We supply contractors who fit out waterworks and process plants, where one 600 V feeder must be split into branch circuits. They need a wall-mounted bus bar splitter trough: a closed box with bars for three phases, neutral and ground, and nothing in it that switches or protects.

1. Volume: 800 a year.
2. Rating: 600 V AC, 60 Hz, 1,000 A on each bar, with the bars rising at most 65 K. The supply is isolated upstream.
3. Fault: 25 kA rms, 52 kA peak, cleared in 0.2 s, between bars or to the case.
4. Live metal to earth and between bars: at least 25.4 mm through air and 50.8 mm over surfaces. Withstand 2,200 V for a minute.
5. Outdoors, −30 to 60 °C, IP66.
6. The wall has four M10 anchors, 1,218 mm apart across and 958 mm apart in height, tightened from the front. It is flat and runs on 1 m below the box.
7. At most 1,400 mm long, 1,100 mm high and 340 mm off the wall, everything included.
8. At most 115 kg without lugs. A hoist lifts it into place.
9. Installers cut their own entries, and bolt or clamp lugs anywhere along the bars. The feeder comes in at the left and needs 230 mm beside the bars. Keep 100 mm free in front of them. Branch cables run down past the lower bars; lugs and cables weigh up to 500 N in all.
10. The cover stays on the box when open, frees the whole front and doesn't hang over the fitter. One person opens it with a plain screwdriver, with at most 3 N m and 120 N by hand. In its swing it reaches at most 1,350 mm from the wall.
11. Bars and their supports can be replaced from the front with the box on the wall. Nothing over 30 kg is lifted by hand.
12. Two bonding leads from conduit hubs, with M8 lugs, need a place to land.

## Design

**Five bars between four anchors**

The anchors settle the height of the box. They are 958 mm apart and must be reached from the front, so they have to lie outside the body. At 914 mm high, the body leaves 22 mm from its edge to each anchor's centre, enough for a socket.

A short circuit between neighbouring bars sets the main load. With 52 kA peak and a pitch of 175 mm, the force is 0.2 × 52² / 0.175 = 3.1 kN a metre, or 2,967 N on a bar 960 mm long. The hanging cables, 500 N in all, are small beside that. A pitch of 200 mm would lower the force, but the top bar would then come within about 13 mm of the top wall, and I need 25.4. At 150 mm the force rises by a sixth. I take 175 mm, which leaves about 95 mm of air between bars.

Branch cables have to run down past the lower bars. If the bars stood upright, every cable would have to be bent out over the next bar's nuts. I lean each bar back 15° at its top. The plane of one bar's face then passes 175 × sin 15° = 45 mm in front of the next bar's face. The studs there stand 31 mm proud, so a cable clears them without a bend.

The bus sits 108 mm right of the middle. That leaves 261 mm for the feeder at the left and 45 mm from the live bars to the right wall.

For the bars I compare copper with aluminium 6101-T6. Copper of the same resistance weighs nearly twice as much, about 12 kg more for the set. Aluminium of 80 × 14 mm gives 0.90 A/mm², and 1.08 across a stud hole. Warm, it has 0.036 × 0.96 / 1,117 × 10⁶ = 31 µΩ, so it loses 31 W at 1,000 A. The bars are sawn, drilled and tinned. They have no lug holes, since the installers choose the places.

**Holding the bars off the steel**

Round stand-off insulators would need a wedge bracket under each for the slant. I put the slant in the insulator instead: a block of glass-filled polyester (BMC), 68 × 132 mm and 68 mm high at the middle. It has a screw well at each end and a moulded-in brass hexagon for an M12 stud. Ten go in each box, 8,000 a year, which suits compression moulding; the walls get 1° of draft. The shortest surface path runs from the bar's upper edge down the block's side to the panel, about 58 mm.

At 70 N m the stud pulls about 30 kN. On the brass face outside the bar's hole, 398 mm², that is 75 MPa. A thick washer and a conical one keep the joint tight as the aluminium creeps.

The insulators stand on a galvanised panel, 700 × 832 × 3 mm, which passes the 844 mm opening with 6 mm to spare above and below. Each bar puts about 1.5 kN on each of its two insulators, 75 mm above the panel, so each tries to tilt with 111 N m. A folded channel behind each column takes that tilt. The panel hangs on four collar studs welded to the back. The panel weighs about 15 kg, the channels 4 and the insulators with their fittings 8. With the bars on it would be about 41 kg, so the bars come off first. Two slots serve as handholds.

**A fault to the case**

The lowest bar is ground, and runs 17 mm further, to end just behind the right flange. A tinned copper link of 40 × 5 mm joins it to a steel boss welded inside the end wall. Steel carrying 25 kA for 0.2 s from a start at 60 °C needs 25,000 × √0.2 / 51 = 219 mm², and the boss's weld has only about 198. The copper has ample section: 133 mm² beside a slot, where it needs 92. Two M8 studs on the back take the hub bonds, and a 6 mm² lead bonds the door.

**A cover that fits the aisle**

A door hinged at the side would swing to about 1,550 mm from the wall. Hinged at the top, it would hang over the fitter. A lift-off cover doesn't stay on the box. I hinge it along the bottom: it reaches 1,191 mm when level, then hangs below the opening.

The door is a plain folded pan of 2 mm steel and weighs about 20 kg, so it takes 20 × 9.81 / 2 = 98 N at its free edge when level. An unstiffened pan needs a soft seal. Polyurethane foam of 10 kPa, on 4.13 m of bead pressed about 12 mm wide, pushes back with some 500 N. The hinges take half, and two latches take 125 to 160 N each. Rubber five times as stiff would need over 10 N m at each screwdriver. The bead is 10 mm high and shuts to 6.

The latches are quarter-turns whose cams go behind the top flange. A ground lead-in draws the door shut, and the rest of the turn runs on a flat land, so the gasket can't turn the cam back. They lie inside the gasket, so each has a flat seal on the door and an O-ring on its spindle.

The hinges lie outside the gasket, three zinc castings a side on 5 mm stainless pins. Their arms pass through notches in the door's skirt. A steel doubler, 100 × 14 × 3 mm, carries the skirt's bending across each notch.

**The shell**

Back and ends are one sheet; top and bottom are welded in. Each wall folds in, forward and out again, which makes both the sealing lip and a gutter round the opening. Body and door take about 3.8 m² of sheet, 60 kg at 2 mm. At 3 mm the box would gain 30 kg and pass 115. At 800 a year I laser-cut and fold the sheets, with no press tools, and powder coat after welding. Holes for feet and lifting eyes end in blind nuts, welded on all round, so they need no seal. The eyes are DIN 580 M10, in the top's front corners, where flange and end wall stiffen it.

Fasteners, weld studs, small seals and washers are bought.

**Order of assembly**

Weld studs, nuts and boss, then close the body and coat it. Bolt on feet and body hinge halves. Build the panel with its insulators, set it on its studs, then fit bars and ground link. Weld doublers and studs to the door, coat it, and add gasket, hinge halves and latches. Hang the door, push in and clip the pins, and connect the bond.

**Check against the brief**

1. Volume: the processes suit 800 a year; not costed.
2. Rating: 65 K is to be tested; I estimate about 40 K.
3. Fault: to be tested between bars, missed at the door and at the ground boss. With all 2,967 N on one bar, and no credit for the opposite push on its neighbour, I estimate that a panel of 2.5 mm sheet starts to yield at about 2,500 N. Panel and channels are therefore of 3 mm sheet, which adds about 3 kg. Flat sheet then yields at 2,500 × (3 / 2.5)² = 3,600 N, but a folded section at only about 2,500 × 3 / 2.5 = 3,000 N, hardly above the load, so the fault test has to show whether it holds. The ground link carries 25 kA for 0.2 s by calculation. The boss's weld falls short by a tenth; a boss of 55 mm instead of 45 would give it 1.4 × π × 55 = 242 mm². The door's 6 mm² lead doesn't hold either: it carries at most 6 × 122 / √0.2 = 1.6 kA for that time. It needs 25,000 × √0.2 / 122 = 92 mm² and landings to match; whether so stiff a lead follows the door has to be tried.
4. Spacings: met. The least air is 40 mm, from the top bar to a panel stud, against 25.4; the least surface path is about 58 mm, against 50.8. The 2,200 V withstand is to be tested.
5. IP66 and the temperature range: to be tested. Where the door bows, I expect the squeeze to fall from 40% to about 27%.
6. Anchors: met, 1,218 × 958 mm. The lifting eyes stand in front of the upper two, so those take an open spanner until the eyes are out.
7. Size: met, 1,270 × 1,000 × 302 mm over feet and latches, where 1,400 × 1,100 × 340 are allowed.
8. Mass: met by estimate, to be weighed. Shell, panel, channels and bars give 60 + 15 + 4 + 14 = 93 kg; with every piece added up I expect about 103, which leaves 12 kg for the dampers and the heavier door lead. The eyes sit forward of the centre of mass, so the box hangs about 14° out of plumb and has to be pushed upright at the wall.
9. Wiring: met, except that no lug fits at the insulators or the ground link. The bars must be held somewhere, so I ask the buyer whether these gaps will do. There are 261 mm at the left, for 230, and at least 130 mm in front of the bars, for 100. The hanging load is well below the fault load.
10. Cover: attachment, free front and reach (1,191 mm of 1,350) are met, and the hand force is 98 N of 120. Latch torque is estimated at up to 2.6 N m, to be tested. A safe way down is missed: the door has no stay and must be held while it is lowered. Let go, it falls with about 173 J and its free edge strikes the wall at about 198°; door, hinges and seal must then be inspected. It must get dampers that let it down slowly through the whole swing and leave closing free; their size has to be worked out, and a place that leaves the front, the feeder's 230 mm and the air round the bars free. Without a wall behind, it needs a cross rail 850 mm below the box, or the hinges can be forced at 209°.
11. Service: met from the front; the heaviest lift is about 27 kg of at most 30, estimated.
12. Hub bonds: met, two M8 studs 76 mm apart.

The model that follows still has the undamped door, the thin door lead and the 45 mm boss. I won't release it until all three are changed and the buyer has accepted the gaps for lugs.

design.py (build123d, millimetres) builds the pieces and their assembly, and ends with product, the parts list, where each made piece names the folder of its shop programs. Part 1 of 2:

FILE: design.py
import math

from build123d import *


# Body. Its own frame has x along the wall, y up and z forward from the back, with the origin in the middle of the back.
LENGTH, HEIGHT, DEPTH = 1270, 914, 254
SHEET = 2
BEND_R = 2  # inside radius of the folds of body and door
FOLD = BEND_R + SHEET
FLANGE = 35  # from a wall's outside to the opening
NECK = 20  # the lip stands this far in front of the flange
LIP = 13  # the sealing face, turned outward over the gutter
EARTH_STUDS, EARTH_X, EARTH_Y, EARTH_PITCH = 2, -492, 381, 76
EARTH_STUD_L, EARTH_FOOT_D, EARTH_FOOT_H = 30, 16, 3  # the bare foot is the seat of the lug
BOND_STUD_L, BOND_FOOT_D, BOND_FOOT_H = 16, 14, 2
WELD_NUT_D, WELD_NUT_H, WELD_NUT_THREAD, WELD_NUT_FLANGE, WELD_NUT_FLANGE_H = 16, 20, 16, 25, 2  # blind M10, welded tight behind each hole in back and top
LIFT_Z = DEPTH - 22  # two of them take eye bolts DIN 580 M10 in the top's front corners, where end wall and flange stiffen it
PLUG_L = 12  # the screws that close these two once the box hangs

# Mounting feet
FOOT_W, FOOT_T, FOOT_CORNER = 48, 4, 4
FOOT_X, FOOT_Y = LENGTH / 2 - 26, HEIGHT / 2 - 32  # the bolts in the back
FOOT_HEEL, FOOT_TOE = 16, 75  # from the bolt to each end
FOOT_FLAT, FOOT_STEP, FOOT_ANGLE = 19, 10, 30  # joggle that keeps the bolt's head off the wall
ANCHOR_DX, ANCHOR_DY = 2 * FOOT_X, 958  # the wall is drilled 1218 x 958 for four M10 anchors
FOOT_SLOT, FOOT_SLOT_AT = 11, ANCHOR_DY / 2 - FOOT_Y
M10_CLEAR, M6_CLEAR = 11, 6.6

# Inner panel
BUS_X = 108  # the bus stands to the right and leaves room for the feeder
PANEL_W, PANEL_H, PANEL_T = 700, 832, 3  # at 2.5 a short circuit would bend it
PANEL_EDGE, PANEL_RETURN = 24, 12  # the upright edges are folded back, and in again
PANEL_STUD_DX, PANEL_STUD_DY, PANEL_HOLE, PANEL_SCREW_HOLE = 640, 800, 12, 7
COLLAR_D, COLLAR_H, PANEL_STUD_D, PANEL_STUD_PITCH, PANEL_STUD_L = 25, 23, 10, 1.5, 22  # the panel still hangs on the studs with its nuts off
STUD_ROOT_R, STUD_RUN_OUT, STUD_CHAMFER = 0.4, 1.5 * PANEL_STUD_PITCH, 1  # the thread runs out within the panel's thickness, with no relief to weaken the root
WELD_RING_D, WELD_RING_H = 19, 1  # the collar's foot is recessed, and is welded on by the rim that is left
PANEL_Z = SHEET + COLLAR_H + PANEL_T
CLINCH_HOLE = 8.7  # for self-clinching nuts M6
GRIP_L, GRIP_W, GRIP_SPAN, GRIP_Y = 110, 32, 300, 205  # two slots for hands or hooks, behind the second bar

# Bars and insulators
BARS, BAR_PITCH, SLANT = 5, 175, 15
BAR_L, BAR_W, BAR_T, BAR_EDGE_R, BAR_HOLE = 960, 80, 14, 2, 13.5
COLUMNS, SUPPORT_SPAN = 2, 524
FAULT_KA, FAULT_PEAK_KA = 25, 52
INSULATOR_W, INSULATOR_L, INSULATOR_H, INSULATOR_R = 68, 132, 68, 16  # height at the middle of the seat
INSULATOR_WALL, INSULATOR_FLOOR, INSULATOR_BLEND, DRAFT = 8, 8, 1.5, 1
SEAT_UP, SEAT_DOWN = 20, 27  # the bridge between the two screw wells
CORE_H, CORE_RIB = 29, 43  # hollow under the bridge, and the rib across it that holds the insert
INSULATOR_SCREWS = 100
CHANNEL_W, CHANNEL_H = INSULATOR_W, PANEL_EDGE - PANEL_T  # behind the panel
INSERT_AF, INSERT_L, INSERT_THREAD, INSERT_DRILL, INSERT_CORE = 25, 30, 19, 24, 10.2  # its face takes the stud's 30 kN at 75 MPa
INSERT_GROOVE_D, INSERT_GROOVE_W, INSERT_GROOVES = 22, 3, (8, 16)
BAR_STUD_D, BAR_STUD_PITCH = 12, 1.75
BAR_STUD_L, BAR_STUD_IN, BAR_STUD_THREAD = 45, 15, 30  # DIN 939: standing length, metal end, nut end

# Bond from the ground bar to the right end wall
BAR_END, GROUND_LONGER = 20, 17  # the ground bar runs on behind the flange, and has a hole this far from its end
LINK_X = BAR_L / 2 + GROUND_LONGER - BAR_END
LINK_W, LINK_T, LINK_END, LINK_RISE, LINK_PLAY = 40, 5, 18, 34, 3  # 200 mm2 of copper; a slot in each leg takes up the welded body's scatter
BOSS_D, BOSS_H, BOSS_RECESS_D = 45, 16, 38  # its weld, 198 mm2 in the throat, bears 25 kA for 0.2 s
LINK_REACH = LENGTH / 2 - SHEET - BOSS_H - BUS_X - LINK_X  # from the bar's hole to the face of the boss

# Door. Its own frame has z inward from the outer face, and y toward the hinges.
SKIRT = 24
CORNER_GAP, FOLD_RELIEF = 0.2, 1  # between the skirts, and past the folds
GASKET_W = 14
GASKET_H, GASKET_SHUT = 10, 6  # free and squeezed height; it stays squeezed by more than a quarter where the door bows
GASKET_CROWN = 6.5  # radius of the bead's shoulders
GASKET_IN, GASKET_R = 27, 10  # middle of the bead from the door's edge, and its corner radius, which keeps it on the lip's square corners
DOOR_Z = DEPTH + NECK + GASKET_SHUT + SHEET  # outer face when shut; over feet and latches the box stands 302 off the wall
DOOR_OPEN, DOOR_PLUMB = 161, 180
DOOR_BOND = (-577, HEIGHT / 2 - 56)
BODY_BOND_Z, BOND_LEAD = 215, 235  # stud on the bottom wall, and the free length of the lead

# Hinges. Each half has its origin on the pin's axis, in the middle.
HINGES, HINGE_PITCH, HINGE_L = 3, 483, 90
DIE_DRAFT, DIE_FILLET = 1.5, 0.6  # of the zinc castings
AXIS_UP, AXIS_IN = 7, 12  # the pin from the door's edge and from its outer face
AXIS_OUT = DOOR_Z - AXIS_IN - DEPTH  # the pin in front of the body's flange
KNUCKLE_L, KNUCKLE_R, KNUCKLE_PLAY = 42, 4.7, 1
ARM_KNEE, ARM_R = 10, 3  # from the knee, the arm's front runs out under the gasket and the lip
HINGE_BOLT_D, HINGE_BOLT_DX, HINGE_BOLT_UP = 6, 30, 16.5
POST_W, POST_WALL, POST_BOSS_D, POST_RIM = 14, 2, 11, 1  # the hollow post that stands the arm off the flange
NOTCH_PLAY = 2
NOTCH_W, NOTCH_IN = HINGE_BOLT_DX + POST_W + 2 * (POST_RIM + NOTCH_PLAY), FOLD + FOLD_RELIEF  # for each arm and post, through the door's skirt and its fold
# Past plumb the door runs free until its face lies along the body's rounded front edge; on a wall, its free edge lands first
EDGE_BACK, EDGE_DOWN = AXIS_OUT + FOLD, AXIS_UP - FOLD  # that edge's centre from the pin
OVERTRAVEL = round(math.degrees(math.acos((AXIS_IN + FOLD) / math.hypot(EDGE_BACK, EDGE_DOWN)) - math.atan2(EDGE_DOWN, EDGE_BACK)), 2)
DOUBLER_L, DOUBLER_W, DOUBLER_T = 100, 14, 3  # flat steel under each door half, seal welded all round; it leaves 2 for the weld beside the gasket
DOUBLER_Y = AXIS_UP - FOLD - DOUBLER_W / 2  # its edge lies where the skirt's bend begins, which makes the groove for that side's weld
STRAP_W, STRAP_T, STRAP_RIB, LEAF_T, LEAF_H = 15, 1.4, 0.3, 2.5, 9  # the rib runs between the knuckles
SKIRT_PLAY = 0.8  # the door half stands clear of the skirt, so that it can be lined up on its studs
STRAP_Y, STRAP_Z = AXIS_UP - SHEET - SKIRT_PLAY, SHEET + DOUBLER_T - AXIS_IN  # its back, and its seat on the doubler
HINGE_STUD_DX, HINGE_STUD_IN, HINGE_STUD_HOLE, STUD_BOSS_D, STUD_BOSS_H = 66, 6, 5, 8.4, 5
STUD_RECESS_D, STUD_RECESS_H = 6.8, 1.4  # clears the weld flange
POCKET_L, POCKET_W, POCKET_H, POCKET_Y = 18, 3, 2.2, 0.5  # under each knuckle
PIN_D, PIN_HOLE, PIN_TIP, PIN_GRIP, PIN_CHAMFER = 5, 5.2, 51, 59, 0.5  # tip and grip: its two ends from the middle of the hinge
PIN_POINT_D, PIN_POINT_L = 2.5, 3  # the tip's taper draws the knuckles into line
CLIP_GROOVE_D, CLIP_GROOVE_W, CLIP_T, CLIP_SPAN = 4, 0.75, 0.7, HINGE_L + 1.5  # for DIN 6799 size 4

# Quarter-turn latches, in the door's frame about their axis
LATCH_SPAN, LATCH_IN, LATCH_TURN = 960, 56, 90
LATCH_HOLE, LATCH_HOLE_AF = 22.5, 20.2
BEZEL_D, BEZEL_H, BEZEL_EDGE = 32, 6, 1
BARREL_D, BARREL_PITCH, BARREL_AF, BARREL_THREAD, TAIL_D = 22, 1.5, 20, 10, 19
BARREL_L = DOOR_Z - DEPTH + SHEET  # with the door shut, the cam lies behind the body's flange
SEAL_D, SEAL_BORE, SEAL_T, SEAL_GAP = 31, 25, 1.5, 1.2  # a shoulder inside the seal lands on the door and sets the gap
CAP_D, CAP_H, CAP_PLAY = 20, 3, 0.3  # the slotted head lands before the wave washer lies flat
HEAD_BORE, HEAD_FLOOR, SHANK_BORE, RUN_PLAY = 16, 4, 12, 0.1
LEAD_IN_L, EDGE_BREAK = 1, 0.4
ORING_Z, ORING_GROOVE_D, ORING_GROOVE_W = 0.5, 13.6, 2
TOOL_SLOT_W, TOOL_SLOT_H = 2.5, 2
SQUARE, SQUARE_L, SQUARE_R, SQUARE_PLAY = 8, 3.5, 1.2, 0.3
CAM_SCREW_D, CAM_PITCH, CAM_THREAD, CAM_DRILL, CAM_CORE = 5, 0.8, 11.5, 14, 4.2
LUG_R, LUG_ANGLE, LUG_PLAY = 7.9, 60, 0.4  # stop lug on the housing's end
CAM_W, CAM_T, CAM_REACH, CAM_CORNER = 24, 4, 34, 4  # locked, the tongue reaches 9 behind the flat of the top flange
RAMP_W, RAMP_H, RAMP_TURN = 9, 3, 30  # lead-in on the leading corner: it draws the door shut from 21 to 44 degrees of the turn, and the rest runs on the flat land
WAVE_H = 0.9  # the wave washer as fitted

# Stacks of standard parts
M6_WASHER_T, M8_WASHER_T, M12_WASHER_T, M6_SEAL_T = 1.6, 1.6, 6, 1
CONICAL_H = 3.1  # DIN 6796 M12 under 30 kN; free it stands 3.95 high
M8_LOCK_T, M10_LOCK_T, LATCH_LOCK_T = 2, 2.2, 1.5
M6_SEAL_WEB = 8.25  # where a bonded seal's rubber meets its steel ring
WELD_FLANGE_H, WELD_NECK_H, RING_T, RUN_OUT = 1, 2, 1, 0.5
HINGE_STUD_D, HINGE_STUD_PITCH, HINGE_STUD_L = 4, 0.7, 18
HINGE_BOLT_PITCH, HINGE_BOLT_L, CAM_SCREW_L, LATCH_NUT_H = 1, 16, 10, 3

UP = (Align.CENTER, Align.CENTER, Align.MIN)
DOWN = (Align.CENTER, Align.CENTER, Align.MAX)


def row(count, pitch):
    return [(i - (count - 1) / 2) * pitch for i in range(count)]


def corners(dx, dy):
    return [(x, y) for y in row(2, -dy) for x in row(2, dx)]


HINGE_XS = row(HINGES, HINGE_PITCH)
BAR_YS = row(BARS, -BAR_PITCH)
COLUMN_XS = row(COLUMNS, SUPPORT_SPAN)
SUPPORTS = [(x, y) for y in BAR_YS for x in COLUMN_XS]
SUPPORT_SCREWS = [(x, y + dy) for x, y in SUPPORTS for dy in row(2, INSULATOR_SCREWS)]
CHANNEL_NUTS = [(0, y) for x, y in SUPPORT_SCREWS if x > 0]
PANEL_STUDS = corners(PANEL_STUD_DX, PANEL_STUD_DY)
GRIPS = [(x, GRIP_Y) for x in row(2, GRIP_SPAN)]
FOOT_BOLTS = corners(2 * FOOT_X, 2 * FOOT_Y)
LIFT_POINTS = [(x, LIFT_Z) for x in row(2, 2 * FOOT_X)]
HINGE_BOLTS = [(x + dx, -HEIGHT / 2 + AXIS_UP + HINGE_BOLT_UP) for x in HINGE_XS for dx in row(2, HINGE_BOLT_DX)]
POST_HOLES = [(x, HINGE_BOLT_UP, -AXIS_OUT) for x in row(2, HINGE_BOLT_DX)]
LATCHES = [(x, LATCH_IN - HEIGHT / 2) for x in row(2, LATCH_SPAN)]
SEAT = Location((0, 0, INSULATOR_H), (-SLANT, 0, 0))  # the bar's seat on its insulator
RAMP = Location((CAM_W / 2, CAM_REACH, 0), RAMP_TURN)  # the cam's leading corner


def gutter_lip(length):
    """A wall's front edge along x, folded inward (+y), forward and outward again; its ends are mitred for the corner welds."""
    front = DEPTH + NECK
    with BuildLine(Plane.YZ.offset(-length / 2)) as inside:
        RadiusArc((SHEET, DEPTH - FOLD), (FOLD, DEPTH - SHEET), BEND_R)
        FilletPolyline((FOLD, DEPTH - SHEET), (FLANGE, DEPTH - SHEET), (FLANGE, front), (FLANGE - LIP, front), radius=FOLD)
    with BuildPart() as mitre:
        with BuildSketch():
            Trapezoid(length, 2 * FLANGE, 45, align=(Align.CENTER, Align.MIN))
        extrude(amount=DOOR_Z)
    strip = Shell.extrude(inside.wire(), (length, 0, 0))
    skin = Shell([piece for face in strip.faces() for piece in (face & mitre.part).faces()])
    outward = -skin.faces().sort_by(Axis.Y)[0].normal_at().Y
    return Solid.thicken(skin, math.copysign(SHEET, outward))


def joggle(start, knee, end, step, angle, thick):
    """Side view in YZ of a strip on z = 0 that steps up at y = knee; the inside radii are one thickness."""
    middle, run = thick / 2, step / math.tan(math.radians(angle))
    with BuildSketch(Plane.YZ) as side:
        with BuildLine():
            FilletPolyline((start, middle), (knee, middle), (knee + run, middle + step), (end, middle + step), radius=thick + middle)
        trace(line_width=thick)
    return side.sketch


# Body

def make_body_wrapper():
    """Back and both ends in one sheet."""
    lip = gutter_lip(HEIGHT).moved(Pos(0, -LENGTH / 2, 0))
    with BuildPart() as wrapper:
        with BuildSketch(Plane.XZ) as channel:
            Rectangle(LENGTH, DEPTH - FOLD, align=(Align.CENTER, Align.MIN))
            fillet(channel.vertices().group_by(Axis.Y)[0], FOLD)
            with Locations((0, SHEET)):
                RectangleRounded(LENGTH - 2 * SHEET, DEPTH, BEND_R, align=(Align.CENTER, Align.MIN), mode=Mode.SUBTRACT)
        extrude(amount=HEIGHT / 2, both=True)
        with PolarLocations(0, 2, start_angle=90):
            add(lip)
        with Locations(*FOOT_BOLTS):
            Cylinder(M10_CLEAR / 2, SHEET, align=UP, mode=Mode.SUBTRACT)
    return wrapper.part


def wall_blank():
    """Top or bottom wall. Its outside lies on y = 0; it sits inside the wrapper, flush."""
    lip = gutter_lip(LENGTH)
    with BuildPart() as wall:
        with BuildSketch(Plane.XZ) as plate:
            with Locations((0, SHEET)):
                Rectangle(LENGTH - 2 * SHEET, DEPTH - FOLD - SHEET, align=(Align.CENTER, Align.MIN))
            fillet(plate.vertices().group_by(Axis.Y)[0], BEND_R)
        extrude(amount=-SHEET)
        add(lip)
    return wall.part


def make_top_wall():
    """With a hole for each eye bolt."""
    plain = wall_blank()
    with BuildPart() as wall:
        add(plain)
        with BuildSketch(Plane.XZ):
            with Locations(*LIFT_POINTS):
                Circle(M10_CLEAR / 2)
        extrude(amount=-SHEET, mode=Mode.SUBTRACT)
    return wall.part


def make_bottom_wall():
    """With the hinges' bolt holes in its flange."""
    plain = wall_blank()
    with BuildPart() as wall:
        add(plain)
        with Locations(*[(x, y + HEIGHT / 2, DEPTH) for x, y in HINGE_BOLTS]):
            Cylinder(M6_CLEAR / 2, SHEET, align=DOWN, mode=Mode.SUBTRACT)
    return wall.part


def make_panel_stud():
    """Collar stud, welded to the back without piercing it; its seat and thread are masked from the paint, and earth the panel."""
    r, top = PANEL_STUD_D / 2, COLLAR_H + PANEL_STUD_L
    with BuildPart() as stud:
        with BuildSketch(Plane.XZ) as half:
            Polygon((0, 0), (COLLAR_D / 2, 0), (COLLAR_D / 2, COLLAR_H), (r, COLLAR_H), (r, top), (0, top), align=None)
            fillet(half.vertices().sort_by_distance((r, COLLAR_H))[0], STUD_ROOT_R)
            chamfer(half.vertices().group_by(Axis.Y)[-1].sort_by(Axis.X)[-1], STUD_CHAMFER)
        revolve(axis=Axis.Z)
        Cylinder(WELD_RING_D / 2, WELD_RING_H, align=UP, mode=Mode.SUBTRACT)
    return stud.part


def foot_plan(longer=0):
    """The foot's outline about its bolt; longer: what the joggle takes up."""
    with BuildSketch() as plan:
        with Locations((0, -FOOT_HEEL)):
            RectangleRounded(FOOT_W, FOOT_HEEL + FOOT_TOE + longer, FOOT_CORNER, align=(Align.CENTER, Align.MIN))
        Circle(M10_CLEAR / 2, mode=Mode.SUBTRACT)
        with Locations((0, FOOT_TOE + longer)):  # open slot for an M10 wall anchor
            SlotCenterToCenter(2 * (FOOT_TOE - FOOT_SLOT_AT), FOOT_SLOT, rotation=90, mode=Mode.SUBTRACT)
        fillet(plan.vertices().group_by(Axis.Y)[-1].sort_by(Axis.X)[1:3], FOOT_CORNER / 2)
    return plan.sketch


def make_mounting_foot():
    """Its heel lies on the back at z = 0, and its forked toe steps out to the wall."""
    side, plan = joggle(-FOOT_HEEL, FOOT_FLAT, FOOT_TOE, FOOT_STEP, FOOT_ANGLE, FOOT_T), foot_plan()
    with BuildPart() as foot:
        extrude(side, amount=FOOT_W / 2, both=True)
        extrude(plan, amount=FOOT_STEP + FOOT_T, mode=Mode.INTERSECT)
    return foot.part


# Bus assembly

def channel_blank(width, depth):
    """A lipped channel of panel sheet, with its face on z = 0."""
    with BuildPart() as blank:
        with BuildSketch(Plane.XZ):
            with Locations((0, -depth / 2)):
                RectangleRounded(width, depth, 2 * PANEL_T)
                RectangleRounded(width - 2 * PANEL_T, depth - 2 * PANEL_T, PANEL_T, mode=Mode.SUBTRACT)
                Rectangle(width - 2 * PANEL_RETURN, depth, align=(Align.CENTER, Align.MAX), mode=Mode.SUBTRACT)
        extrude(amount=PANEL_H / 2, both=True)
        fillet(blank.edges().filter_by(Axis.Z).group_by(Axis.Z)[0], PANEL_T)
    return blank.part


def make_inner_panel():
    blank = channel_blank(PANEL_W, PANEL_EDGE)
    with BuildPart() as panel:
        add(blank)
        with Locations(*PANEL_STUDS):
            Hole(PANEL_HOLE / 2)
        with Locations(*SUPPORT_SCREWS):
            Hole(PANEL_SCREW_HOLE / 2)
        with BuildSketch():
            with Locations(*GRIPS):
                SlotOverall(GRIP_L, GRIP_W)
        extrude(amount=-PANEL_T, mode=Mode.SUBTRACT)
    return panel.part


def make_support_channel():
    """Behind each column of insulators, whose screws clamp the panel to it; it takes the tilt that a short circuit puts on them."""
    blank = channel_blank(CHANNEL_W, CHANNEL_H)
    with BuildPart() as channel:
        add(blank)
        with Locations(*CHANNEL_NUTS):
            Hole(CLINCH_HOLE / 2)
    return channel.part


def insulator_hollow():
    """The room under the bridge; it rises on both sides of the insert's rib."""
    with BuildPart() as hollow:
        with BuildSketch():
            with Locations((0, (SEAT_UP - SEAT_DOWN) / 2)):
                RectangleRounded(INSULATOR_W - 2 * INSULATOR_WALL, SEAT_UP + SEAT_DOWN - 2 * INSULATOR_WALL, INSULATOR_WALL / 4)
        extrude(amount=INSULATOR_H, taper=DRAFT)
        split(bisect_by=Plane(SEAT).offset(-INSULATOR_WALL), keep=Keep.BOTTOM)
        with BuildSketch(Plane.XZ) as rib:
            with Locations((0, CORE_H)):
                Trapezoid(CORE_RIB, INSULATOR_H, 90 + DRAFT, align=(Align.CENTER, Align.MIN))
            fillet(rib.vertices().group_by(Axis.Y)[0], INSULATOR_WALL / 2)
        extrude(amount=INSULATOR_L / 2, both=True, mode=Mode.SUBTRACT)
    return hollow.part


def make_insulator():
    """A block with a slanted seat, a screw well at each end and a hollow under the bridge."""
    inner_w, inner_l, inner_r = INSULATOR_W - 2 * INSULATOR_WALL, INSULATOR_L - 2 * INSULATOR_WALL, INSULATOR_R - INSULATOR_WALL
    hollow, insert = insulator_hollow(), insert_blank()
    with BuildPart() as block:
        with BuildSketch():
            RectangleRounded(INSULATOR_W, INSULATOR_L, INSULATOR_R)
        extrude(amount=2 * INSULATOR_H, taper=DRAFT)
        split(bisect_by=Plane(SEAT), keep=Keep.BOTTOM)
        for start, end in ((SEAT_UP, inner_l / 2), (-inner_l / 2, -SEAT_DOWN)):
            with BuildSketch(Plane.XY.offset(INSULATOR_FLOOR)):
                with Locations((0, (start + end) / 2)):
                    RectangleRounded(inner_w, end - start, inner_r)
            extrude(amount=2 * INSULATOR_H, taper=-DRAFT, mode=Mode.SUBTRACT)
        fillet(block.faces().filter_by(Plane.XY).group_by(Axis.Z)[-1].edges(), INSULATOR_BLEND)
        fillet(block.faces().filter_by(Plane(SEAT)).edges(), INSULATOR_BLEND)
        add(hollow, mode=Mode.SUBTRACT)
        with GridLocations(0, INSULATOR_SCREWS, 1, 2):
            Cylinder(M6_CLEAR / 2, INSULATOR_FLOOR, align=UP, mode=Mode.SUBTRACT)
        with Locations(SEAT):
            add(insert, mode=Mode.SUBTRACT)
    return block.part


def insert_blank():
    """The insert's outside, below z = 0: a hexagon against turning, with grooves against pulling out."""
    with BuildPart() as blank:
        with BuildSketch():
            RegularPolygon(INSERT_AF / 2, 6, major_radius=False)
        extrude(amount=-INSERT_L)
        with BuildSketch(*[Plane.XY.offset(-z) for z in INSERT_GROOVES]):
            Circle(INSERT_AF)
            Circle(INSERT_GROOVE_D / 2, mode=Mode.SUBTRACT)
        extrude(amount=INSERT_GROOVE_W / 2, both=True, mode=Mode.SUBTRACT)
    return blank.part


def drill_point(d):
    return d / 2 / math.tan(math.radians(118 / 2))


def tapped_hole(d, thread, core, drill):
    """Half section in XZ of a blind tapped hole below z = 0, with the drill's point."""
    with BuildSketch(Plane.XZ) as half:
        Polygon((0, 0), (0, -drill - drill_point(core)), (core / 2, -drill), (core / 2, -thread), (d / 2, -thread), (d / 2, 0), align=None)
    return half.sketch


def make_insulator_insert():
    blank, hole = insert_blank(), tapped_hole(BAR_STUD_D, INSERT_THREAD, INSERT_CORE, INSERT_DRILL)
    with BuildPart() as insert:
        add(blank)
        revolve(hole, Axis.Z, mode=Mode.SUBTRACT)
    return insert.part


def make_bus_bar():
    """Sold plain: feeder and branch lugs are bolted through holes drilled on site, or clamped on, anywhere along its face."""
    with BuildPart() as bar:
        with BuildSketch(Plane.YZ):
            RectangleRounded(BAR_W, BAR_T, BAR_EDGE_R, align=(Align.CENTER, Align.MIN))
        extrude(amount=BAR_L / 2, both=True)
        with GridLocations(SUPPORT_SPAN, 0, COLUMNS, 1):  # the studs through these only hold the bar, and are no terminals
            Hole(BAR_HOLE / 2)
    return bar.part


def make_ground_bar():
    """The lowest bar: like the others, with a longer right end for the ground link."""
    plain = make_bus_bar()
    with BuildPart() as bar:
        add(plain)
        extrude(bar.faces().sort_by(Axis.X)[-1], amount=GROUND_LONGER)
        with Locations((LINK_X, 0)):
            Hole(BAR_HOLE / 2)
    return bar.part


def make_ground_link():
    """An angle of tinned copper: one leg lies on the ground bar, with its bolt at the origin, and the other on the boss."""
    with BuildPart() as link:
        with BuildSketch(Plane.XZ):
            with BuildLine():
                FilletPolyline((-LINK_END, LINK_T / 2), (LINK_REACH - LINK_T / 2, LINK_T / 2), (LINK_REACH - LINK_T / 2, LINK_RISE + LINK_END), radius=1.5 * LINK_T)
            trace(line_width=LINK_T)
        extrude(amount=LINK_W / 2, both=True)
        with BuildSketch(Plane.XY, Plane((LINK_REACH, 0, LINK_RISE), (0, 0, 1), (-1, 0, 0))):
            SlotCenterToCenter(LINK_PLAY, BAR_HOLE)
        extrude(amount=LINK_T, mode=Mode.SUBTRACT)
        fillet(link.edges().filter_by(Axis.Z).group_by(Axis.X)[0] + link.edges().filter_by(Axis.X).group_by(Axis.Z)[-1], LINK_T)
    return link.part


def make_ground_boss():
    """Tapped M12 and welded to the end wall by its rim, without piercing it; its face and thread are masked from the paint, and greased."""
    with BuildPart() as boss:
        Cylinder(BOSS_D / 2, BOSS_H, align=UP)
        Cylinder(BOSS_RECESS_D / 2, WELD_RING_H, align=UP, mode=Mode.SUBTRACT)
        Hole(BAR_STUD_D / 2)
    return boss.part


# Door and hinges

def make_door():
    """A pan; the long skirts lap the ends of the short ones, and the corner welds fill the bend reliefs."""
    # drawn as folded, without the weld metal that seals its corners
    with BuildPart() as door:
        for plane, span, length in ((Plane.YZ, HEIGHT, LENGTH), (Plane.XZ, LENGTH, HEIGHT)):
            with BuildSketch(plane):
                RectangleRounded(span, SKIRT, FOLD, align=(Align.CENTER, Align.MIN))
                with Locations((0, SHEET)):
                    RectangleRounded(span - 2 * SHEET, SKIRT, BEND_R, align=(Align.CENTER, Align.MIN), mode=Mode.SUBTRACT)
                Rectangle(span, FOLD, align=(Align.CENTER, Align.MIN), mode=Mode.INTERSECT)
            extrude(amount=length / 2 - FOLD - FOLD_RELIEF, both=True)
        with BuildSketch(Plane.XY.offset(FOLD)):
            with GridLocations(0, HEIGHT - SHEET, 1, 2):
                Rectangle(LENGTH, SHEET)
            with GridLocations(LENGTH - SHEET, 0, 2, 1):
                Rectangle(SHEET, HEIGHT - 2 * (SHEET + CORNER_GAP))
        extrude(amount=SKIRT - FOLD)
        with BuildSketch():  # the hinge arms pass through these, and the skirt drains by them
            with Locations(*[(x, HEIGHT / 2) for x in HINGE_XS]):
                RectangleRounded(NOTCH_W, 2 * NOTCH_IN, FOLD_RELIEF)
        extrude(amount=SKIRT, mode=Mode.SUBTRACT)
        with BuildSketch():  # standard quarter-turn cut-out, 22.5 with flats 20.2
            with Locations(*LATCHES):
                Circle(LATCH_HOLE / 2)
            with Locations((0, LATCHES[0][1])):
                Rectangle(LENGTH, LATCH_HOLE_AF, mode=Mode.INTERSECT)
        extrude(amount=SHEET, mode=Mode.SUBTRACT)
    return door.part


def make_hinge_doubler():
    """It carries the skirt's bending across a notch. It lies on the wet side of the gasket, so an unbroken weld shuts its lap on the door."""
    with BuildPart() as doubler:
        Box(DOUBLER_L, DOUBLER_W, DOUBLER_T, align=UP)
    return doubler.part


def make_door_gasket():
    """One seamless bead of soft, skinned polyurethane foam, 10 kPa at 25% squeeze; a harder one would bow the door off the lip."""
    with BuildSketch() as loop:
        RectangleRounded(LENGTH - 2 * GASKET_IN, HEIGHT - 2 * GASKET_IN, GASKET_R)
    with BuildPart() as gasket:
        with BuildSketch(Plane.YZ) as bead:
            with Locations((HEIGHT / 2 - GASKET_IN, 0)):
                Rectangle(GASKET_W, GASKET_H, align=(Align.CENTER, Align.MIN))
            fillet(bead.vertices().group_by(Axis.Y)[-1], GASKET_CROWN)
        sweep(path=loop.wire())
    return gasket.part


def taper(length):
    """What a zinc casting's wall leans in over this length."""
    return length * math.tan(math.radians(DIE_DRAFT))


def body_half_hollow():
    """The post is cored from the back, between its two bolts."""
    with BuildPart() as hollow:
        with BuildSketch(Plane((0, HINGE_BOLT_UP, -AXIS_OUT))) as plan:
            Rectangle(HINGE_BOLT_DX, POST_W - 2 * POST_WALL)
            with GridLocations(HINGE_BOLT_DX, 0, 2, 1):
                Circle(POST_BOSS_D / 2, mode=Mode.SUBTRACT)
            fillet(plan.vertices(), 2 * DIE_FILLET)
        extrude(amount=AXIS_OUT + POST_RIM - POST_WALL, taper=DIE_DRAFT)
        fillet(hollow.edges().group_by(Axis.Z)[-1], DIE_FILLET)
    return hollow.part


def body_half_casting():
    """The middle knuckle, on an arm in front of a post; y is up and z forward. The door's edge swings in behind the arm and under the post."""
    with BuildPart() as half:
        with BuildSketch(Plane.YZ) as side:
            Polygon((0, 0), (ARM_KNEE + KNUCKLE_R, 0), (ARM_KNEE, KNUCKLE_R), (0, KNUCKLE_R), align=None)
            fillet(side.vertices().sort_by_distance((ARM_KNEE, KNUCKLE_R))[0], ARM_R)
            Circle(KNUCKLE_R)
            fillet(side.vertices().sort_by_distance((KNUCKLE_R, 0))[0], DIE_FILLET)
        extrude(amount=KNUCKLE_L / 2, both=True)
        with BuildSketch():  # draft on the ends, both ways from the parting
            Rectangle(KNUCKLE_L, KNUCKLE_L)
        extrude(amount=2 * KNUCKLE_R, both=True, taper=DIE_DRAFT, mode=Mode.INTERSECT)
        for width, height in ((POST_W + 2 * POST_RIM, POST_RIM), (POST_W, -AXIS_OUT)):
            with BuildSketch(Plane((0, HINGE_BOLT_UP, 0))):
                SlotCenterToCenter(HINGE_BOLT_DX, width)
            extrude(amount=height, taper=DIE_DRAFT)
        fillet(half.faces().filter_by(Plane.XY).sort_by(Axis.Z)[1].inner_wires().edges(), DIE_FILLET)
    return half.part


def make_body_hinge_half():
    casting, hollow = body_half_casting(), body_half_hollow()
    with BuildPart() as half:
        add(casting)
        add(hollow, mode=Mode.SUBTRACT)
        with Locations(*POST_HOLES):
            Hole(HINGE_BOLT_D / 2)
        with Locations(Plane.YZ):
            Hole(PIN_HOLE / 2)
    return half.part


def door_half_hollows():
    """What is cored from below: two stud holes, each with a recess for its stud's weld flange, and a pocket under each knuckle."""
    with BuildPart() as hollows:
        with BuildSketch(Plane.XY.offset(STRAP_Z)):
            with Locations(*[(x, POCKET_Y) for x in row(2, HINGE_STUD_DX)]):
                SlotOverall(POCKET_L, POCKET_W)
        extrude(amount=POCKET_H, taper=2 * DIE_DRAFT)
        fillet(hollows.edges().group_by(Axis.Z)[-1], DIE_FILLET)
        with Locations(*[(x, -HINGE_STUD_IN, STRAP_Z) for x in row(2, HINGE_STUD_DX)]):
            Cone(HINGE_STUD_HOLE / 2 + taper(STUD_BOSS_H - STRAP_Z), HINGE_STUD_HOLE / 2, STUD_BOSS_H - STRAP_Z, align=UP)
            Cone(STUD_RECESS_D / 2 + 0.1, STUD_RECESS_D / 2, STUD_RECESS_H, align=UP)
    return hollows.part


def door_half_casting():
    """Two knuckles on a strap, in the corner of the door; y is toward the skirt and z inward."""
    parting = STRAP_Z + STRAP_T
    boss_h, gap = STUD_BOSS_H - parting, KNUCKLE_L + 2 * KNUCKLE_PLAY
    with BuildPart() as half:
        with BuildSketch(Plane.YZ) as side:
            Circle(KNUCKLE_R)
            split(bisect_by=Plane.YZ.offset(STRAP_Y - LEAF_T / 2), keep=Keep.BOTTOM)
            Polygon((taper(parting) - KNUCKLE_R, parting), (STRAP_Y - LEAF_T, parting), (STRAP_Y - LEAF_T / 2, 0), (-KNUCKLE_R, 0), align=None)
            with Locations((STRAP_Y, parting)):  # the leaf along the skirt, and the strap
                Trapezoid(LEAF_T, LEAF_H - parting, 90 - DIE_DRAFT, align=(Align.MAX, Align.MIN))
                Rectangle(STRAP_W, STRAP_T, align=(Align.MAX, Align.MAX))
            fillet([side.vertices().sort_by_distance((-KNUCKLE_R, parting))[0], *side.vertices().sort_by(Axis.Y)[-3:]], DIE_FILLET)
        extrude(amount=HINGE_L, both=True)
        with BuildSketch(Plane.XZ):  # draft on the two ends
            with Locations((0, parting)):
                Trapezoid(HINGE_L, SKIRT, 90 - DIE_DRAFT, align=(Align.CENTER, Align.MIN))
                Rectangle(HINGE_L, SKIRT, align=(Align.CENTER, Align.MAX))
        extrude(amount=STRAP_W, both=True, mode=Mode.INTERSECT)
        with BuildSketch(Plane.XZ) as fork:  # room for the body's knuckle
            with Locations((0, parting + STRAP_RIB)):
                Trapezoid(gap + 2 * taper(SKIRT), SKIRT, 90 + DIE_DRAFT, align=(Align.CENTER, Align.MIN))
            fillet(fork.vertices().group_by(Axis.Y)[0], DIE_FILLET)
        extrude(amount=STRAP_W, both=True, mode=Mode.SUBTRACT)
        with Locations(*[(x, -HINGE_STUD_IN, parting) for x in row(2, HINGE_STUD_DX)]):
            Cone(STUD_BOSS_D / 2 + taper(boss_h), STUD_BOSS_D / 2, boss_h, align=UP, rotation=(0, 0, 90))
    return half.part


def make_door_hinge_half():
    casting, hollows = door_half_casting(), door_half_hollows()
    with BuildPart() as half:
        add(casting)
        add(hollows, mode=Mode.SUBTRACT)
        with Locations(Plane.YZ):
            Hole(PIN_HOLE / 2)
    return half.part


def make_hinge_pin():
    """Hard-drawn wire along z, captive between two clips; with the tip's clip off, it is pulled back by its long end to free the door."""
    with BuildPart() as pin:
        with BuildSketch(Plane.XZ):
            Polygon((0, -PIN_TIP), (PIN_POINT_D / 2, -PIN_TIP), (PIN_D / 2, PIN_POINT_L - PIN_TIP), (PIN_D / 2, PIN_GRIP), (0, PIN_GRIP), align=None)
        revolve(axis=Axis.Z)
        chamfer(pin.edges().sort_by(Axis.Z)[-1], PIN_CHAMFER)
        with BuildSketch(*[Plane.XY.offset(z) for z in row(2, CLIP_SPAN)]):
            Circle(PIN_D)
            Circle(CLIP_GROOVE_D / 2, mode=Mode.SUBTRACT)
        extrude(amount=CLIP_GROOVE_W / 2, both=True, mode=Mode.SUBTRACT)
    return pin.part


# Latches

def barrel_flats():
    """What the two flats take off the barrel; they key it in the door's cut-out."""
    flat = BARREL_AF / 2
    with BuildPart() as flats:
        with BuildSketch(Plane.YZ):
            Polygon((flat, 0), (BARREL_D, 0), (BARREL_D, BARREL_L), (flat - taper(BARREL_L) / 2, BARREL_L), align=None)
            mirror(about=Plane.YZ)
        extrude(amount=BARREL_D, both=True)
    return flats.part


def housing_blank():
    """Its shoulder lies on the door at z = 0; the barrel is threaded M22 x 1.5, and a lug on the tail stops the cam."""
    flats = barrel_flats()
    with BuildPart() as housing:
        with BuildSketch(Plane.XZ) as half:
            Polygon((0, -BEZEL_H), (BEZEL_D / 2 - taper(BEZEL_H - SEAL_GAP), -BEZEL_H), (BEZEL_D / 2, -SEAL_GAP), (SEAL_BORE / 2, -SEAL_GAP), (SEAL_BORE / 2, 0), (BARREL_D / 2, 0),
                    (BARREL_D / 2, BARREL_THREAD), (TAIL_D / 2, BARREL_THREAD + BARREL_PITCH), (TAIL_D / 2, BARREL_L), (0, BARREL_L), align=None)
            fillet(half.vertices().group_by(Axis.Y)[0].sort_by(Axis.X)[-1], BEZEL_EDGE)
        revolve(axis=Axis.Z)
        add(flats, mode=Mode.SUBTRACT)
        with BuildSketch(Plane.XZ.rotated((0, 0, 90 + (LATCH_TURN - LUG_ANGLE) / 2))):
            with Locations((LUG_R, BARREL_L)):
                Trapezoid(TAIL_D / 2 - LUG_R, SQUARE_L, 90 - DIE_DRAFT, align=(Align.MIN, Align.MIN))
        revolve(axis=Axis.Z, revolution_arc=LUG_ANGLE)
    return housing.part


def make_latch_housing():
    """Bored for the spindle's cap, O-ring and shank."""
    cap_r, cap_floor, bore_r = CAP_D / 2 + CAP_PLAY, CAP_H + CAP_PLAY - BEZEL_H, HEAD_BORE / 2
    blank = housing_blank()
    with BuildPart() as housing:
        add(blank)
        with BuildSketch(Plane.XZ):
            Polygon((0, -BEZEL_H), (cap_r, -BEZEL_H), (cap_r, cap_floor), (bore_r + EDGE_BREAK, cap_floor), (bore_r, cap_floor + LEAD_IN_L), (bore_r, HEAD_FLOOR),
                    (SHANK_BORE / 2, HEAD_FLOOR), (SHANK_BORE / 2, BARREL_L), (0, BARREL_L), align=None)
        revolve(axis=Axis.Z, mode=Mode.SUBTRACT)
    return housing.part


def make_latch_spindle():
    """Slotted head, O-ring groove, and a square for the cam."""
    head_r, shank_r, shoulder = (HEAD_BORE - RUN_PLAY) / 2, (SHANK_BORE - RUN_PLAY) / 2, HEAD_FLOOR - WAVE_H
    hole = tapped_hole(CAM_SCREW_D, CAM_THREAD, CAM_CORE, CAM_DRILL).moved(Pos(0, 0, BARREL_L + SQUARE_L))
    with BuildPart() as spindle:
        with BuildSketch(Plane.XZ) as half:
            Polygon((0, -BEZEL_H), (CAP_D / 2, -BEZEL_H), (CAP_D / 2, CAP_H - BEZEL_H), (head_r, CAP_H - BEZEL_H), (head_r, shoulder), (shank_r, shoulder),
                    (shank_r, BARREL_L), (0, BARREL_L), align=None)
            cap, _, head, tail = (level.sort_by(Axis.X)[-1] for level in half.vertices().group_by(Axis.Y))
            chamfer([cap, head, tail], EDGE_BREAK)
            with Locations((ORING_GROOVE_D / 2, ORING_Z)):
                Rectangle(head_r, ORING_GROOVE_W, align=(Align.MIN, Align.CENTER), mode=Mode.SUBTRACT)
        revolve(axis=Axis.Z)
        with BuildSketch(Plane.XY.offset(BARREL_L)):  # standard 8 mm cam drive
            RectangleRounded(SQUARE, SQUARE, SQUARE_R)
        extrude(amount=SQUARE_L)
        with Locations((0, 0, -BEZEL_H)):  # the slot points along the cam
            Box(TOOL_SLOT_W, 2 * CAP_D, TOOL_SLOT_H, align=UP, mode=Mode.SUBTRACT)
        revolve(hole, Axis.Z, mode=Mode.SUBTRACT)
    return spindle.part


def cam_plan():
    """The tongue along +y; the cut-out in the hub meets the housing's lug at each end of the turn."""
    edge = Vector(0, -CAM_W).rotate(Axis.Z, (LATCH_TURN + LUG_ANGLE) / 2)
    with BuildSketch() as plan:
        Rectangle(CAM_W, CAM_REACH, align=(Align.CENTER, Align.MIN))
        fillet(plan.vertices().group_by(Axis.Y)[-1], CAM_CORNER)
        Circle(CAM_W / 2)
        Polygon((0, 0), (-edge.X, edge.Y), (0, -CAM_W), (edge.X, edge.Y), align=None, mode=Mode.SUBTRACT)
        Circle(LUG_R - LUG_PLAY)
        RectangleRounded(SQUARE + SQUARE_PLAY, SQUARE + SQUARE_PLAY, SQUARE_R, mode=Mode.SUBTRACT)
    return plan.sketch


def make_latch_cam():
    """A flat tongue with a short lead-in at its leading corner; locked, it bears on the flat land behind that, so the gasket cannot turn it back."""
    plan = cam_plan()
    with BuildPart() as cam:
        extrude(plan, amount=CAM_T)
        with BuildSketch(Plane(RAMP * Plane.XZ.location)):
            Polygon((-2 * RAMP_W, -RAMP_H), (0, -RAMP_H), (0, RAMP_H), align=None)
        extrude(amount=CAM_W, both=True, mode=Mode.SUBTRACT)
    return cam.part


# Standard parts

def hexagon(af, high):
    """A hexagon on z = 0 with its top corners turned off."""
    with BuildPart() as head:
        with BuildSketch():
            RegularPolygon(af / 2, 6, major_radius=False)
        extrude(amount=high)
        Cone(0.475 * af + 1.732 * high, 0.475 * af, high, align=UP, mode=Mode.INTERSECT)
    return head.part


def make_rod(d, length):
    with BuildPart() as rod:
        Cylinder(d / 2, length, align=DOWN)
        chamfer(rod.edges().group_by(Axis.Z)[0], 0.6)
    return rod.part


def flanged_hexagon(af, high, flange, edge):
    head = hexagon(af, high)
    with BuildPart() as flanged:
        add(head)
        Cylinder(flange / 2, edge, align=UP)
        with Locations((0, 0, edge)):
            Cone(flange / 2, 0.48 * af, 0.22 * (flange - af), align=UP)
    return flanged.part


def make_bolt(d, length, head):
    shank = make_rod(d, length)
    with BuildPart() as bolt:
        add(head)
        add(shank)
    return bolt.part


def make_nut(d, body):
    with BuildPart() as nut:
        add(body)
        Hole(d / 2)
    return nut.part


def make_cap_screw(d, length, head_d, key):
    shank = make_rod(d, length)
    with BuildPart() as screw:
        Cylinder(head_d / 2, d, align=UP)
        chamfer(screw.edges().group_by(Axis.Z)[-1], 0.5)
        add(shank)
        with BuildSketch(Plane.XY.offset(d)):
            RegularPolygon(key / 2, 6, major_radius=False)
        extrude(amount=-0.55 * d, mode=Mode.SUBTRACT)
    return screw.part


def make_blind_weld_nut(d):
    """As welded: the ring projection under its flange has fused into the sheet all round."""
    with BuildPart() as nut:
        Cylinder(WELD_NUT_D / 2, WELD_NUT_H, align=UP)
        fillet(nut.edges().group_by(Axis.Z)[-1], d / 2)
        Cylinder(WELD_NUT_FLANGE / 2, WELD_NUT_FLANGE_H, align=UP)
        Cylinder(d / 2, WELD_NUT_THREAD, align=UP, mode=Mode.SUBTRACT)
    return nut.part


def slotted_head(d, high):
    with BuildPart() as head:
        Cylinder(d / 2, high, align=UP)
        fillet(head.edges().group_by(Axis.Z)[-1], high / 2)
        with Locations((0, 0, high)):
            Box(0.7 * d, 0.1 * d, high, mode=Mode.SUBTRACT)
    return head.part


def make_washer(bore, outside, thick):
    with BuildPart() as washer:
        Cylinder(outside / 2, thick, align=UP)
        Hole(bore / 2)
    return washer.part


def make_spring_washer(bore, outside, thick):
    """Pressed flat."""
    with BuildPart() as washer:
        Cylinder(outside / 2, thick, align=UP)
        Hole(bore / 2)
        with Locations(Location((outside / 2, 0, thick / 2), (30, 0, 0))):
            Box(outside / 2, 0.4, 4 * thick, mode=Mode.SUBTRACT)
    return washer.part


def make_toothed_washer(bore, outside, thick, teeth):
    """Teeth inside, pressed flat."""
    with BuildPart() as washer:
        with BuildSketch():
            Circle(outside / 2)
            Circle(bore / 2, mode=Mode.SUBTRACT)
            with PolarLocations(bore / 2, teeth):
                Rectangle((outside - bore) / 2, thick, mode=Mode.SUBTRACT)
        extrude(amount=thick)
    return washer.part


def make_conical_washer(bore, outside, thick):
    """Tightened nearly flat."""
    with BuildPart() as washer:
        with BuildSketch(Plane.XZ):
            Polygon((outside / 2, 0), (outside / 2, thick), (bore / 2, CONICAL_H), (bore / 2, CONICAL_H - thick), align=None)
        revolve(axis=Axis.Z)
    return washer.part


def make_wave_washer(bore, outside, thick):
    """Three waves, at the working height; free it stands 1.9 high."""
    wave, turns = (WAVE_H - thick) / 2, [math.radians(10 * i) for i in range(36)]
    rims = [Edge.make_spline([(d / 2 * math.cos(a), d / 2 * math.sin(a), wave + wave * math.cos(3 * a)) for a in turns], periodic=True) for d in (bore, outside)]
    with BuildPart() as washer:
        extrude(Face.make_surface_from_curves(*rims), amount=thick, dir=(0, 0, 1))
    return washer.part


def make_seal_lip(bore, web, thick, proud):
    """The rubber inside a bonded seal's steel ring."""
    r, w = bore / 2, web / 2 - 0.01
    crest, slope = r + 0.25 * (w - r), r + 0.5 * (w - r)
    with BuildPart() as lip:
        with BuildSketch(Plane.XZ):
            Polygon((r, 0.3 * thick), (crest, -proud), (slope, -proud), (w, 0), (w, thick), (slope, thick + proud), (crest, thick + proud), (r, 0.7 * thick), align=None)
        revolve(axis=Axis.Z)
    return lip.part


def make_weld_stud(d, pitch, length, flange):
    with BuildPart() as stud:
        Cylinder(flange / 2, WELD_FLANGE_H, align=UP)
        chamfer(stud.edges().group_by(Axis.Z)[-1], 0.25)
        Cylinder(d / 2 - 0.33 * pitch, WELD_NECK_H, align=UP)  # plain neck, where the rolled thread runs out
        with Locations((0, 0, WELD_NECK_H)):
            Cylinder(d / 2, length - WELD_NECK_H, align=UP)
        chamfer(stud.edges().group_by(Axis.Z)[-1], 0.6 * pitch)
    return stud.part


def make_earthing_stud(d, length, foot_d, foot_h):
    with BuildPart() as stud:
        Cylinder(foot_d / 2, foot_h, align=UP)
        Cylinder(d / 2, length, align=UP)
        chamfer(stud.edges().group_by(Axis.Z)[-1], 0.6)
    return stud.part


def make_clinch_nut(d, outside, high):
    with BuildPart() as nut:
        Cylinder(outside / 2, high, align=UP)
        Cylinder(CLINCH_HOLE / 2, 0.9, align=DOWN)
        Hole(d / 2)
    return nut.part


def make_e_clip(outside, thick):
    with BuildPart() as clip:
        with BuildSketch():
            Circle(outside / 2)
            Circle(CLIP_GROOVE_D / 2, mode=Mode.SUBTRACT)
            Polygon((0, -1.5), (outside / 2, -2.2), (outside / 2, 2.2), (0, 1.5), align=None, mode=Mode.SUBTRACT)
        extrude(amount=thick)
    return clip.part


def make_o_ring(bore, cord):
    with BuildPart() as ring:
        Torus((bore + cord) / 2, cord / 2)
    return ring.part


# Places in the product
FLIP = Rot(180, 0, 0)
DOOR_DROP = FOLD - AXIS_UP - Vector(0, FOLD - AXIS_IN, HEIGHT - AXIS_UP - FOLD).rotate(Axis.X, DOOR_OPEN).Z  # the open door hangs this far below the body
BODY = Location((0, 0, DOOR_DROP + HEIGHT / 2), (90, 0, 0))
PANEL = BODY * Pos(BUS_X, 0, PANEL_Z)
HINGE = BODY * Pos(0, AXIS_UP - HEIGHT / 2, DEPTH + AXIS_OUT)
DOOR_HINGE = HINGE * Rot(DOOR_OPEN, 0, 0) * FLIP
DOOR = DOOR_HINGE * Pos(0, AXIS_UP - HEIGHT / 2, -AXIS_IN)
SEATS = [PANEL * Pos(x, y) * SEAT for x, y in SUPPORTS]
WELLS = [PANEL * Pos(x, y, INSULATOR_FLOOR) for x, y in SUPPORT_SCREWS]
FEET = [BODY * Pos(x, y) * Rot(0, 0, 180 * (y > 0)) * FLIP for x, y in FOOT_BOLTS]
LIFTS = [BODY * Pos(x, HEIGHT / 2, z) * Rot(-90, 0, 0) for x, z in LIFT_POINTS]
BAR_SEATS = [PANEL * Pos(0, y) * SEAT for y in BAR_YS]
LINK = BAR_SEATS[-1] * Pos(LINK_X, 0, BAR_T)
LINK_BACK = LINK * Pos(0, 0, -BAR_T) * FLIP  # behind the ground bar
BOSS_FACE = LINK * Pos(LINK_REACH, 0, LINK_RISE) * Rot(0, -90, 0)
HINGE_SEALS = [BODY * Pos(x, y, DEPTH - SHEET) * FLIP for x, y in HINGE_BOLTS]
HINGE_STUDS = [DOOR_HINGE * Pos(x + dx, -HINGE_STUD_IN) for x in HINGE_XS for dx in row(2, HINGE_STUD_DX)]
PINS = [DOOR_HINGE * Pos(x, 0) * Rot(0, 90, 0) for x in HINGE_XS]
LOCKS = [DOOR * Pos(x, y) for x, y in LATCHES]
EARTHS = [BODY * Pos(EARTH_X, EARTH_Y - i * EARTH_PITCH, SHEET) for i in range(EARTH_STUDS)]
BONDS = [BODY * Pos(DOOR_BOND[0], SHEET - HEIGHT / 2, BODY_BOND_Z) * Rot(-90, 0, 0), DOOR * Pos(*DOOR_BOND, SHEET)]


def point(place, x=0, y=0, z=0):
    return [round(v, 4) for v in (place * Pos(x, y, z)).position]


def way(place, x=0, y=0, z=0):
    return [round(v, 6) for v in (place * Pos(x, y, z)).position - place.position]


def copies(name, count):
    return [f"{name}-{i + 1}" for i in range(count)]


def thread(male, d, pitch, start, end, x=0, y=0):
    return {"male": male, "d": d, "pitch": pitch, "from": [x, y, start], "to": [x, y, end]}


def bought(name, material, finish, grams, *threads):
    return {"bought": name, "material": material, "finish": finish, "grams": grams, **({"threads": list(threads)} if threads else {})}


def put(names, direction, travel):
    return {"put": names, "from": direction, "travel": travel}


def reach_in(names, *moves):
    """A step inside the body: the moves from the place outward, and then out through the opening."""
    return {"put": names, "path": [*moves, way(BODY, z=DEPTH)]}

if __name__ == "__main__":
    panel_stud, foot = make_panel_stud(), make_mounting_foot()
    channel, insulator, insert, bar = make_support_channel(), make_insulator(), make_insulator_insert(), make_bus_bar()
    body_half, door_half, pin, doubler = make_body_hinge_half(), make_door_hinge_half(), make_hinge_pin(), make_hinge_doubler()
    housing, spindle, cam = make_latch_housing(), make_latch_spindle(), make_latch_cam()
    earth_stud, bond_stud = make_earthing_stud(8, EARTH_STUD_L, EARTH_FOOT_D, EARTH_FOOT_H), make_earthing_stud(6, BOND_STUD_L, BOND_FOOT_D, BOND_FOOT_H)
    hinge_stud = make_weld_stud(HINGE_STUD_D, HINGE_STUD_PITCH, HINGE_STUD_L, 5.5)
    earth_washer, earth_nut = make_washer(8.4, 16, M8_WASHER_T), make_nut(8, hexagon(13, 6.8))
    foot_bolt, weld_nut, plug = make_bolt(10, 20, hexagon(16, 6.4)), make_blind_weld_nut(10), make_bolt(10, PLUG_L, slotted_head(20, 3))
    hinge_ring, hinge_lip = make_washer(M6_SEAL_WEB, 11, M6_SEAL_T), make_seal_lip(6.7, M6_SEAL_WEB, M6_SEAL_T, 0.15)
    hinge_bolt, hinge_nut, clip = make_bolt(HINGE_BOLT_D, HINGE_BOLT_L, flanged_hexagon(10, 6.6, 14.2, 1.1)), make_nut(HINGE_STUD_D, flanged_hexagon(7, 4.6, 10, 0.8)), make_e_clip(9, CLIP_T)
    panel_nut, bond_nut = make_nut(10, flanged_hexagon(15, 10, 21.8, 1.5)), make_nut(6, flanged_hexagon(10, 6, 14.2, 1.1))
    clinch_nut, base_screw = make_clinch_nut(6, 11, 4), make_cap_screw(6, 25, 10, 5)
    base_washer, lock_washer = make_washer(6.4, 12, M6_WASHER_T), make_spring_washer(6.8, 11.8, M6_WASHER_T)
    earth_lock, foot_lock = make_spring_washer(8.8, 14.8, M8_LOCK_T), make_spring_washer(11.1, 18.1, M10_LOCK_T)
    bar_stud, bar_nut = make_rod(BAR_STUD_D, BAR_STUD_L + BAR_STUD_IN), make_nut(BAR_STUD_D, hexagon(18, 10.8))
    bar_washer, conical_washer = make_washer(13, 30, M12_WASHER_T), make_conical_washer(13, 29, 3)
    link_bolt, boss_bolt = (make_bolt(BAR_STUD_D, length, hexagon(18, 7.5)) for length in (45, 20))
    latch_seal, latch_nut = make_washer(SEAL_BORE, SEAL_D, SEAL_T), make_nut(BARREL_D, hexagon(27, LATCH_NUT_H))
    latch_lock = make_toothed_washer(23, 36, LATCH_LOCK_T, 12)
    o_ring, wave_washer = make_o_ring(13, 1.5), make_wave_washer(12.8, 15.6, 0.2)
    cam_screw = make_bolt(CAM_SCREW_D, CAM_SCREW_L, flanged_hexagon(8, 5.4, 11.8, 1))

    assembly = Compound(children=[
        BODY * make_body_wrapper(),  # Body wrapper-1
        BODY * Pos(0, HEIGHT / 2) * Rot(0, 0, 180) * make_top_wall(),  # Top wall-1
        BODY * Pos(0, -HEIGHT / 2) * make_bottom_wall(),  # Bottom wall-1
        *[BODY * Pos(BUS_X + x, y, SHEET) * panel_stud for x, y in PANEL_STUDS],  # Panel stud
        *[place * earth_stud for place in EARTHS],  # Earth stud
        *[place * Pos(0, 0, EARTH_FOOT_H) * earth_washer for place in EARTHS],  # Earth washer
        *[place * Pos(0, 0, EARTH_FOOT_H + M8_WASHER_T) * earth_lock for place in EARTHS],  # Earth lock washer
        *[place * Pos(0, 0, EARTH_FOOT_H + M8_WASHER_T + M8_LOCK_T) * earth_nut for place in EARTHS],  # Earth nut
        *[place * bond_stud for place in BONDS],  # Bonding stud
        *[place * Pos(0, 0, BOND_FOOT_H + RING_T) * bond_nut for place in BONDS],  # Bonding nut
        *[place * foot for place in FEET],  # Mounting foot
        *[place * Pos(0, 0, FOOT_T) * foot_lock for place in FEET],  # Foot lock washer
        *[place * Pos(0, 0, FOOT_T + M10_LOCK_T) * foot_bolt for place in FEET],  # Foot bolt
        *[BODY * Pos(x, y, SHEET) * weld_nut for x, y in FOOT_BOLTS],  # Blind weld nut
        *[place * FLIP * Pos(0, 0, SHEET) * weld_nut for place in LIFTS],  # Blind weld nut
        *[place * plug for place in LIFTS],  # Blanking screw
        PANEL * make_inner_panel(),  # Inner panel-1
        *[PANEL * Pos(x, y) * panel_nut for x, y in PANEL_STUDS],  # Panel nut
        *[PANEL * Pos(x, 0, -PANEL_T) * channel for x in COLUMN_XS],  # Support channel
        *[PANEL * Pos(x, y, -2 * PANEL_T) * FLIP * clinch_nut for x, y in SUPPORT_SCREWS],  # Clinch nut
        *[PANEL * Pos(x, y) * insulator for x, y in SUPPORTS],  # Insulator
        *[place * insert for place in SEATS],  # Insulator insert
        *[place * base_washer for place in WELLS],  # Base washer
        *[place * Pos(0, 0, M6_WASHER_T) * lock_washer for place in WELLS],  # Base lock washer
        *[place * Pos(0, 0, 2 * M6_WASHER_T) * base_screw for place in WELLS],  # Base screw
        *[place * bar for place in BAR_SEATS[:-1]],  # Bus bar
        BAR_SEATS[-1] * make_ground_bar(),  # Ground bar-1
        *[place * Pos(0, 0, BAR_STUD_L) * bar_stud for place in SEATS],  # Bar stud
        *[place * Pos(0, 0, BAR_T) * bar_washer for place in SEATS],  # Bar washer
        *[place * Pos(0, 0, BAR_T + M12_WASHER_T) * conical_washer for place in SEATS],  # Conical washer
        *[place * Pos(0, 0, BAR_T + M12_WASHER_T + CONICAL_H) * bar_nut for place in SEATS],  # Bar nut
        BOSS_FACE * Pos(0, 0, -BOSS_H) * make_ground_boss(),  # Ground boss-1
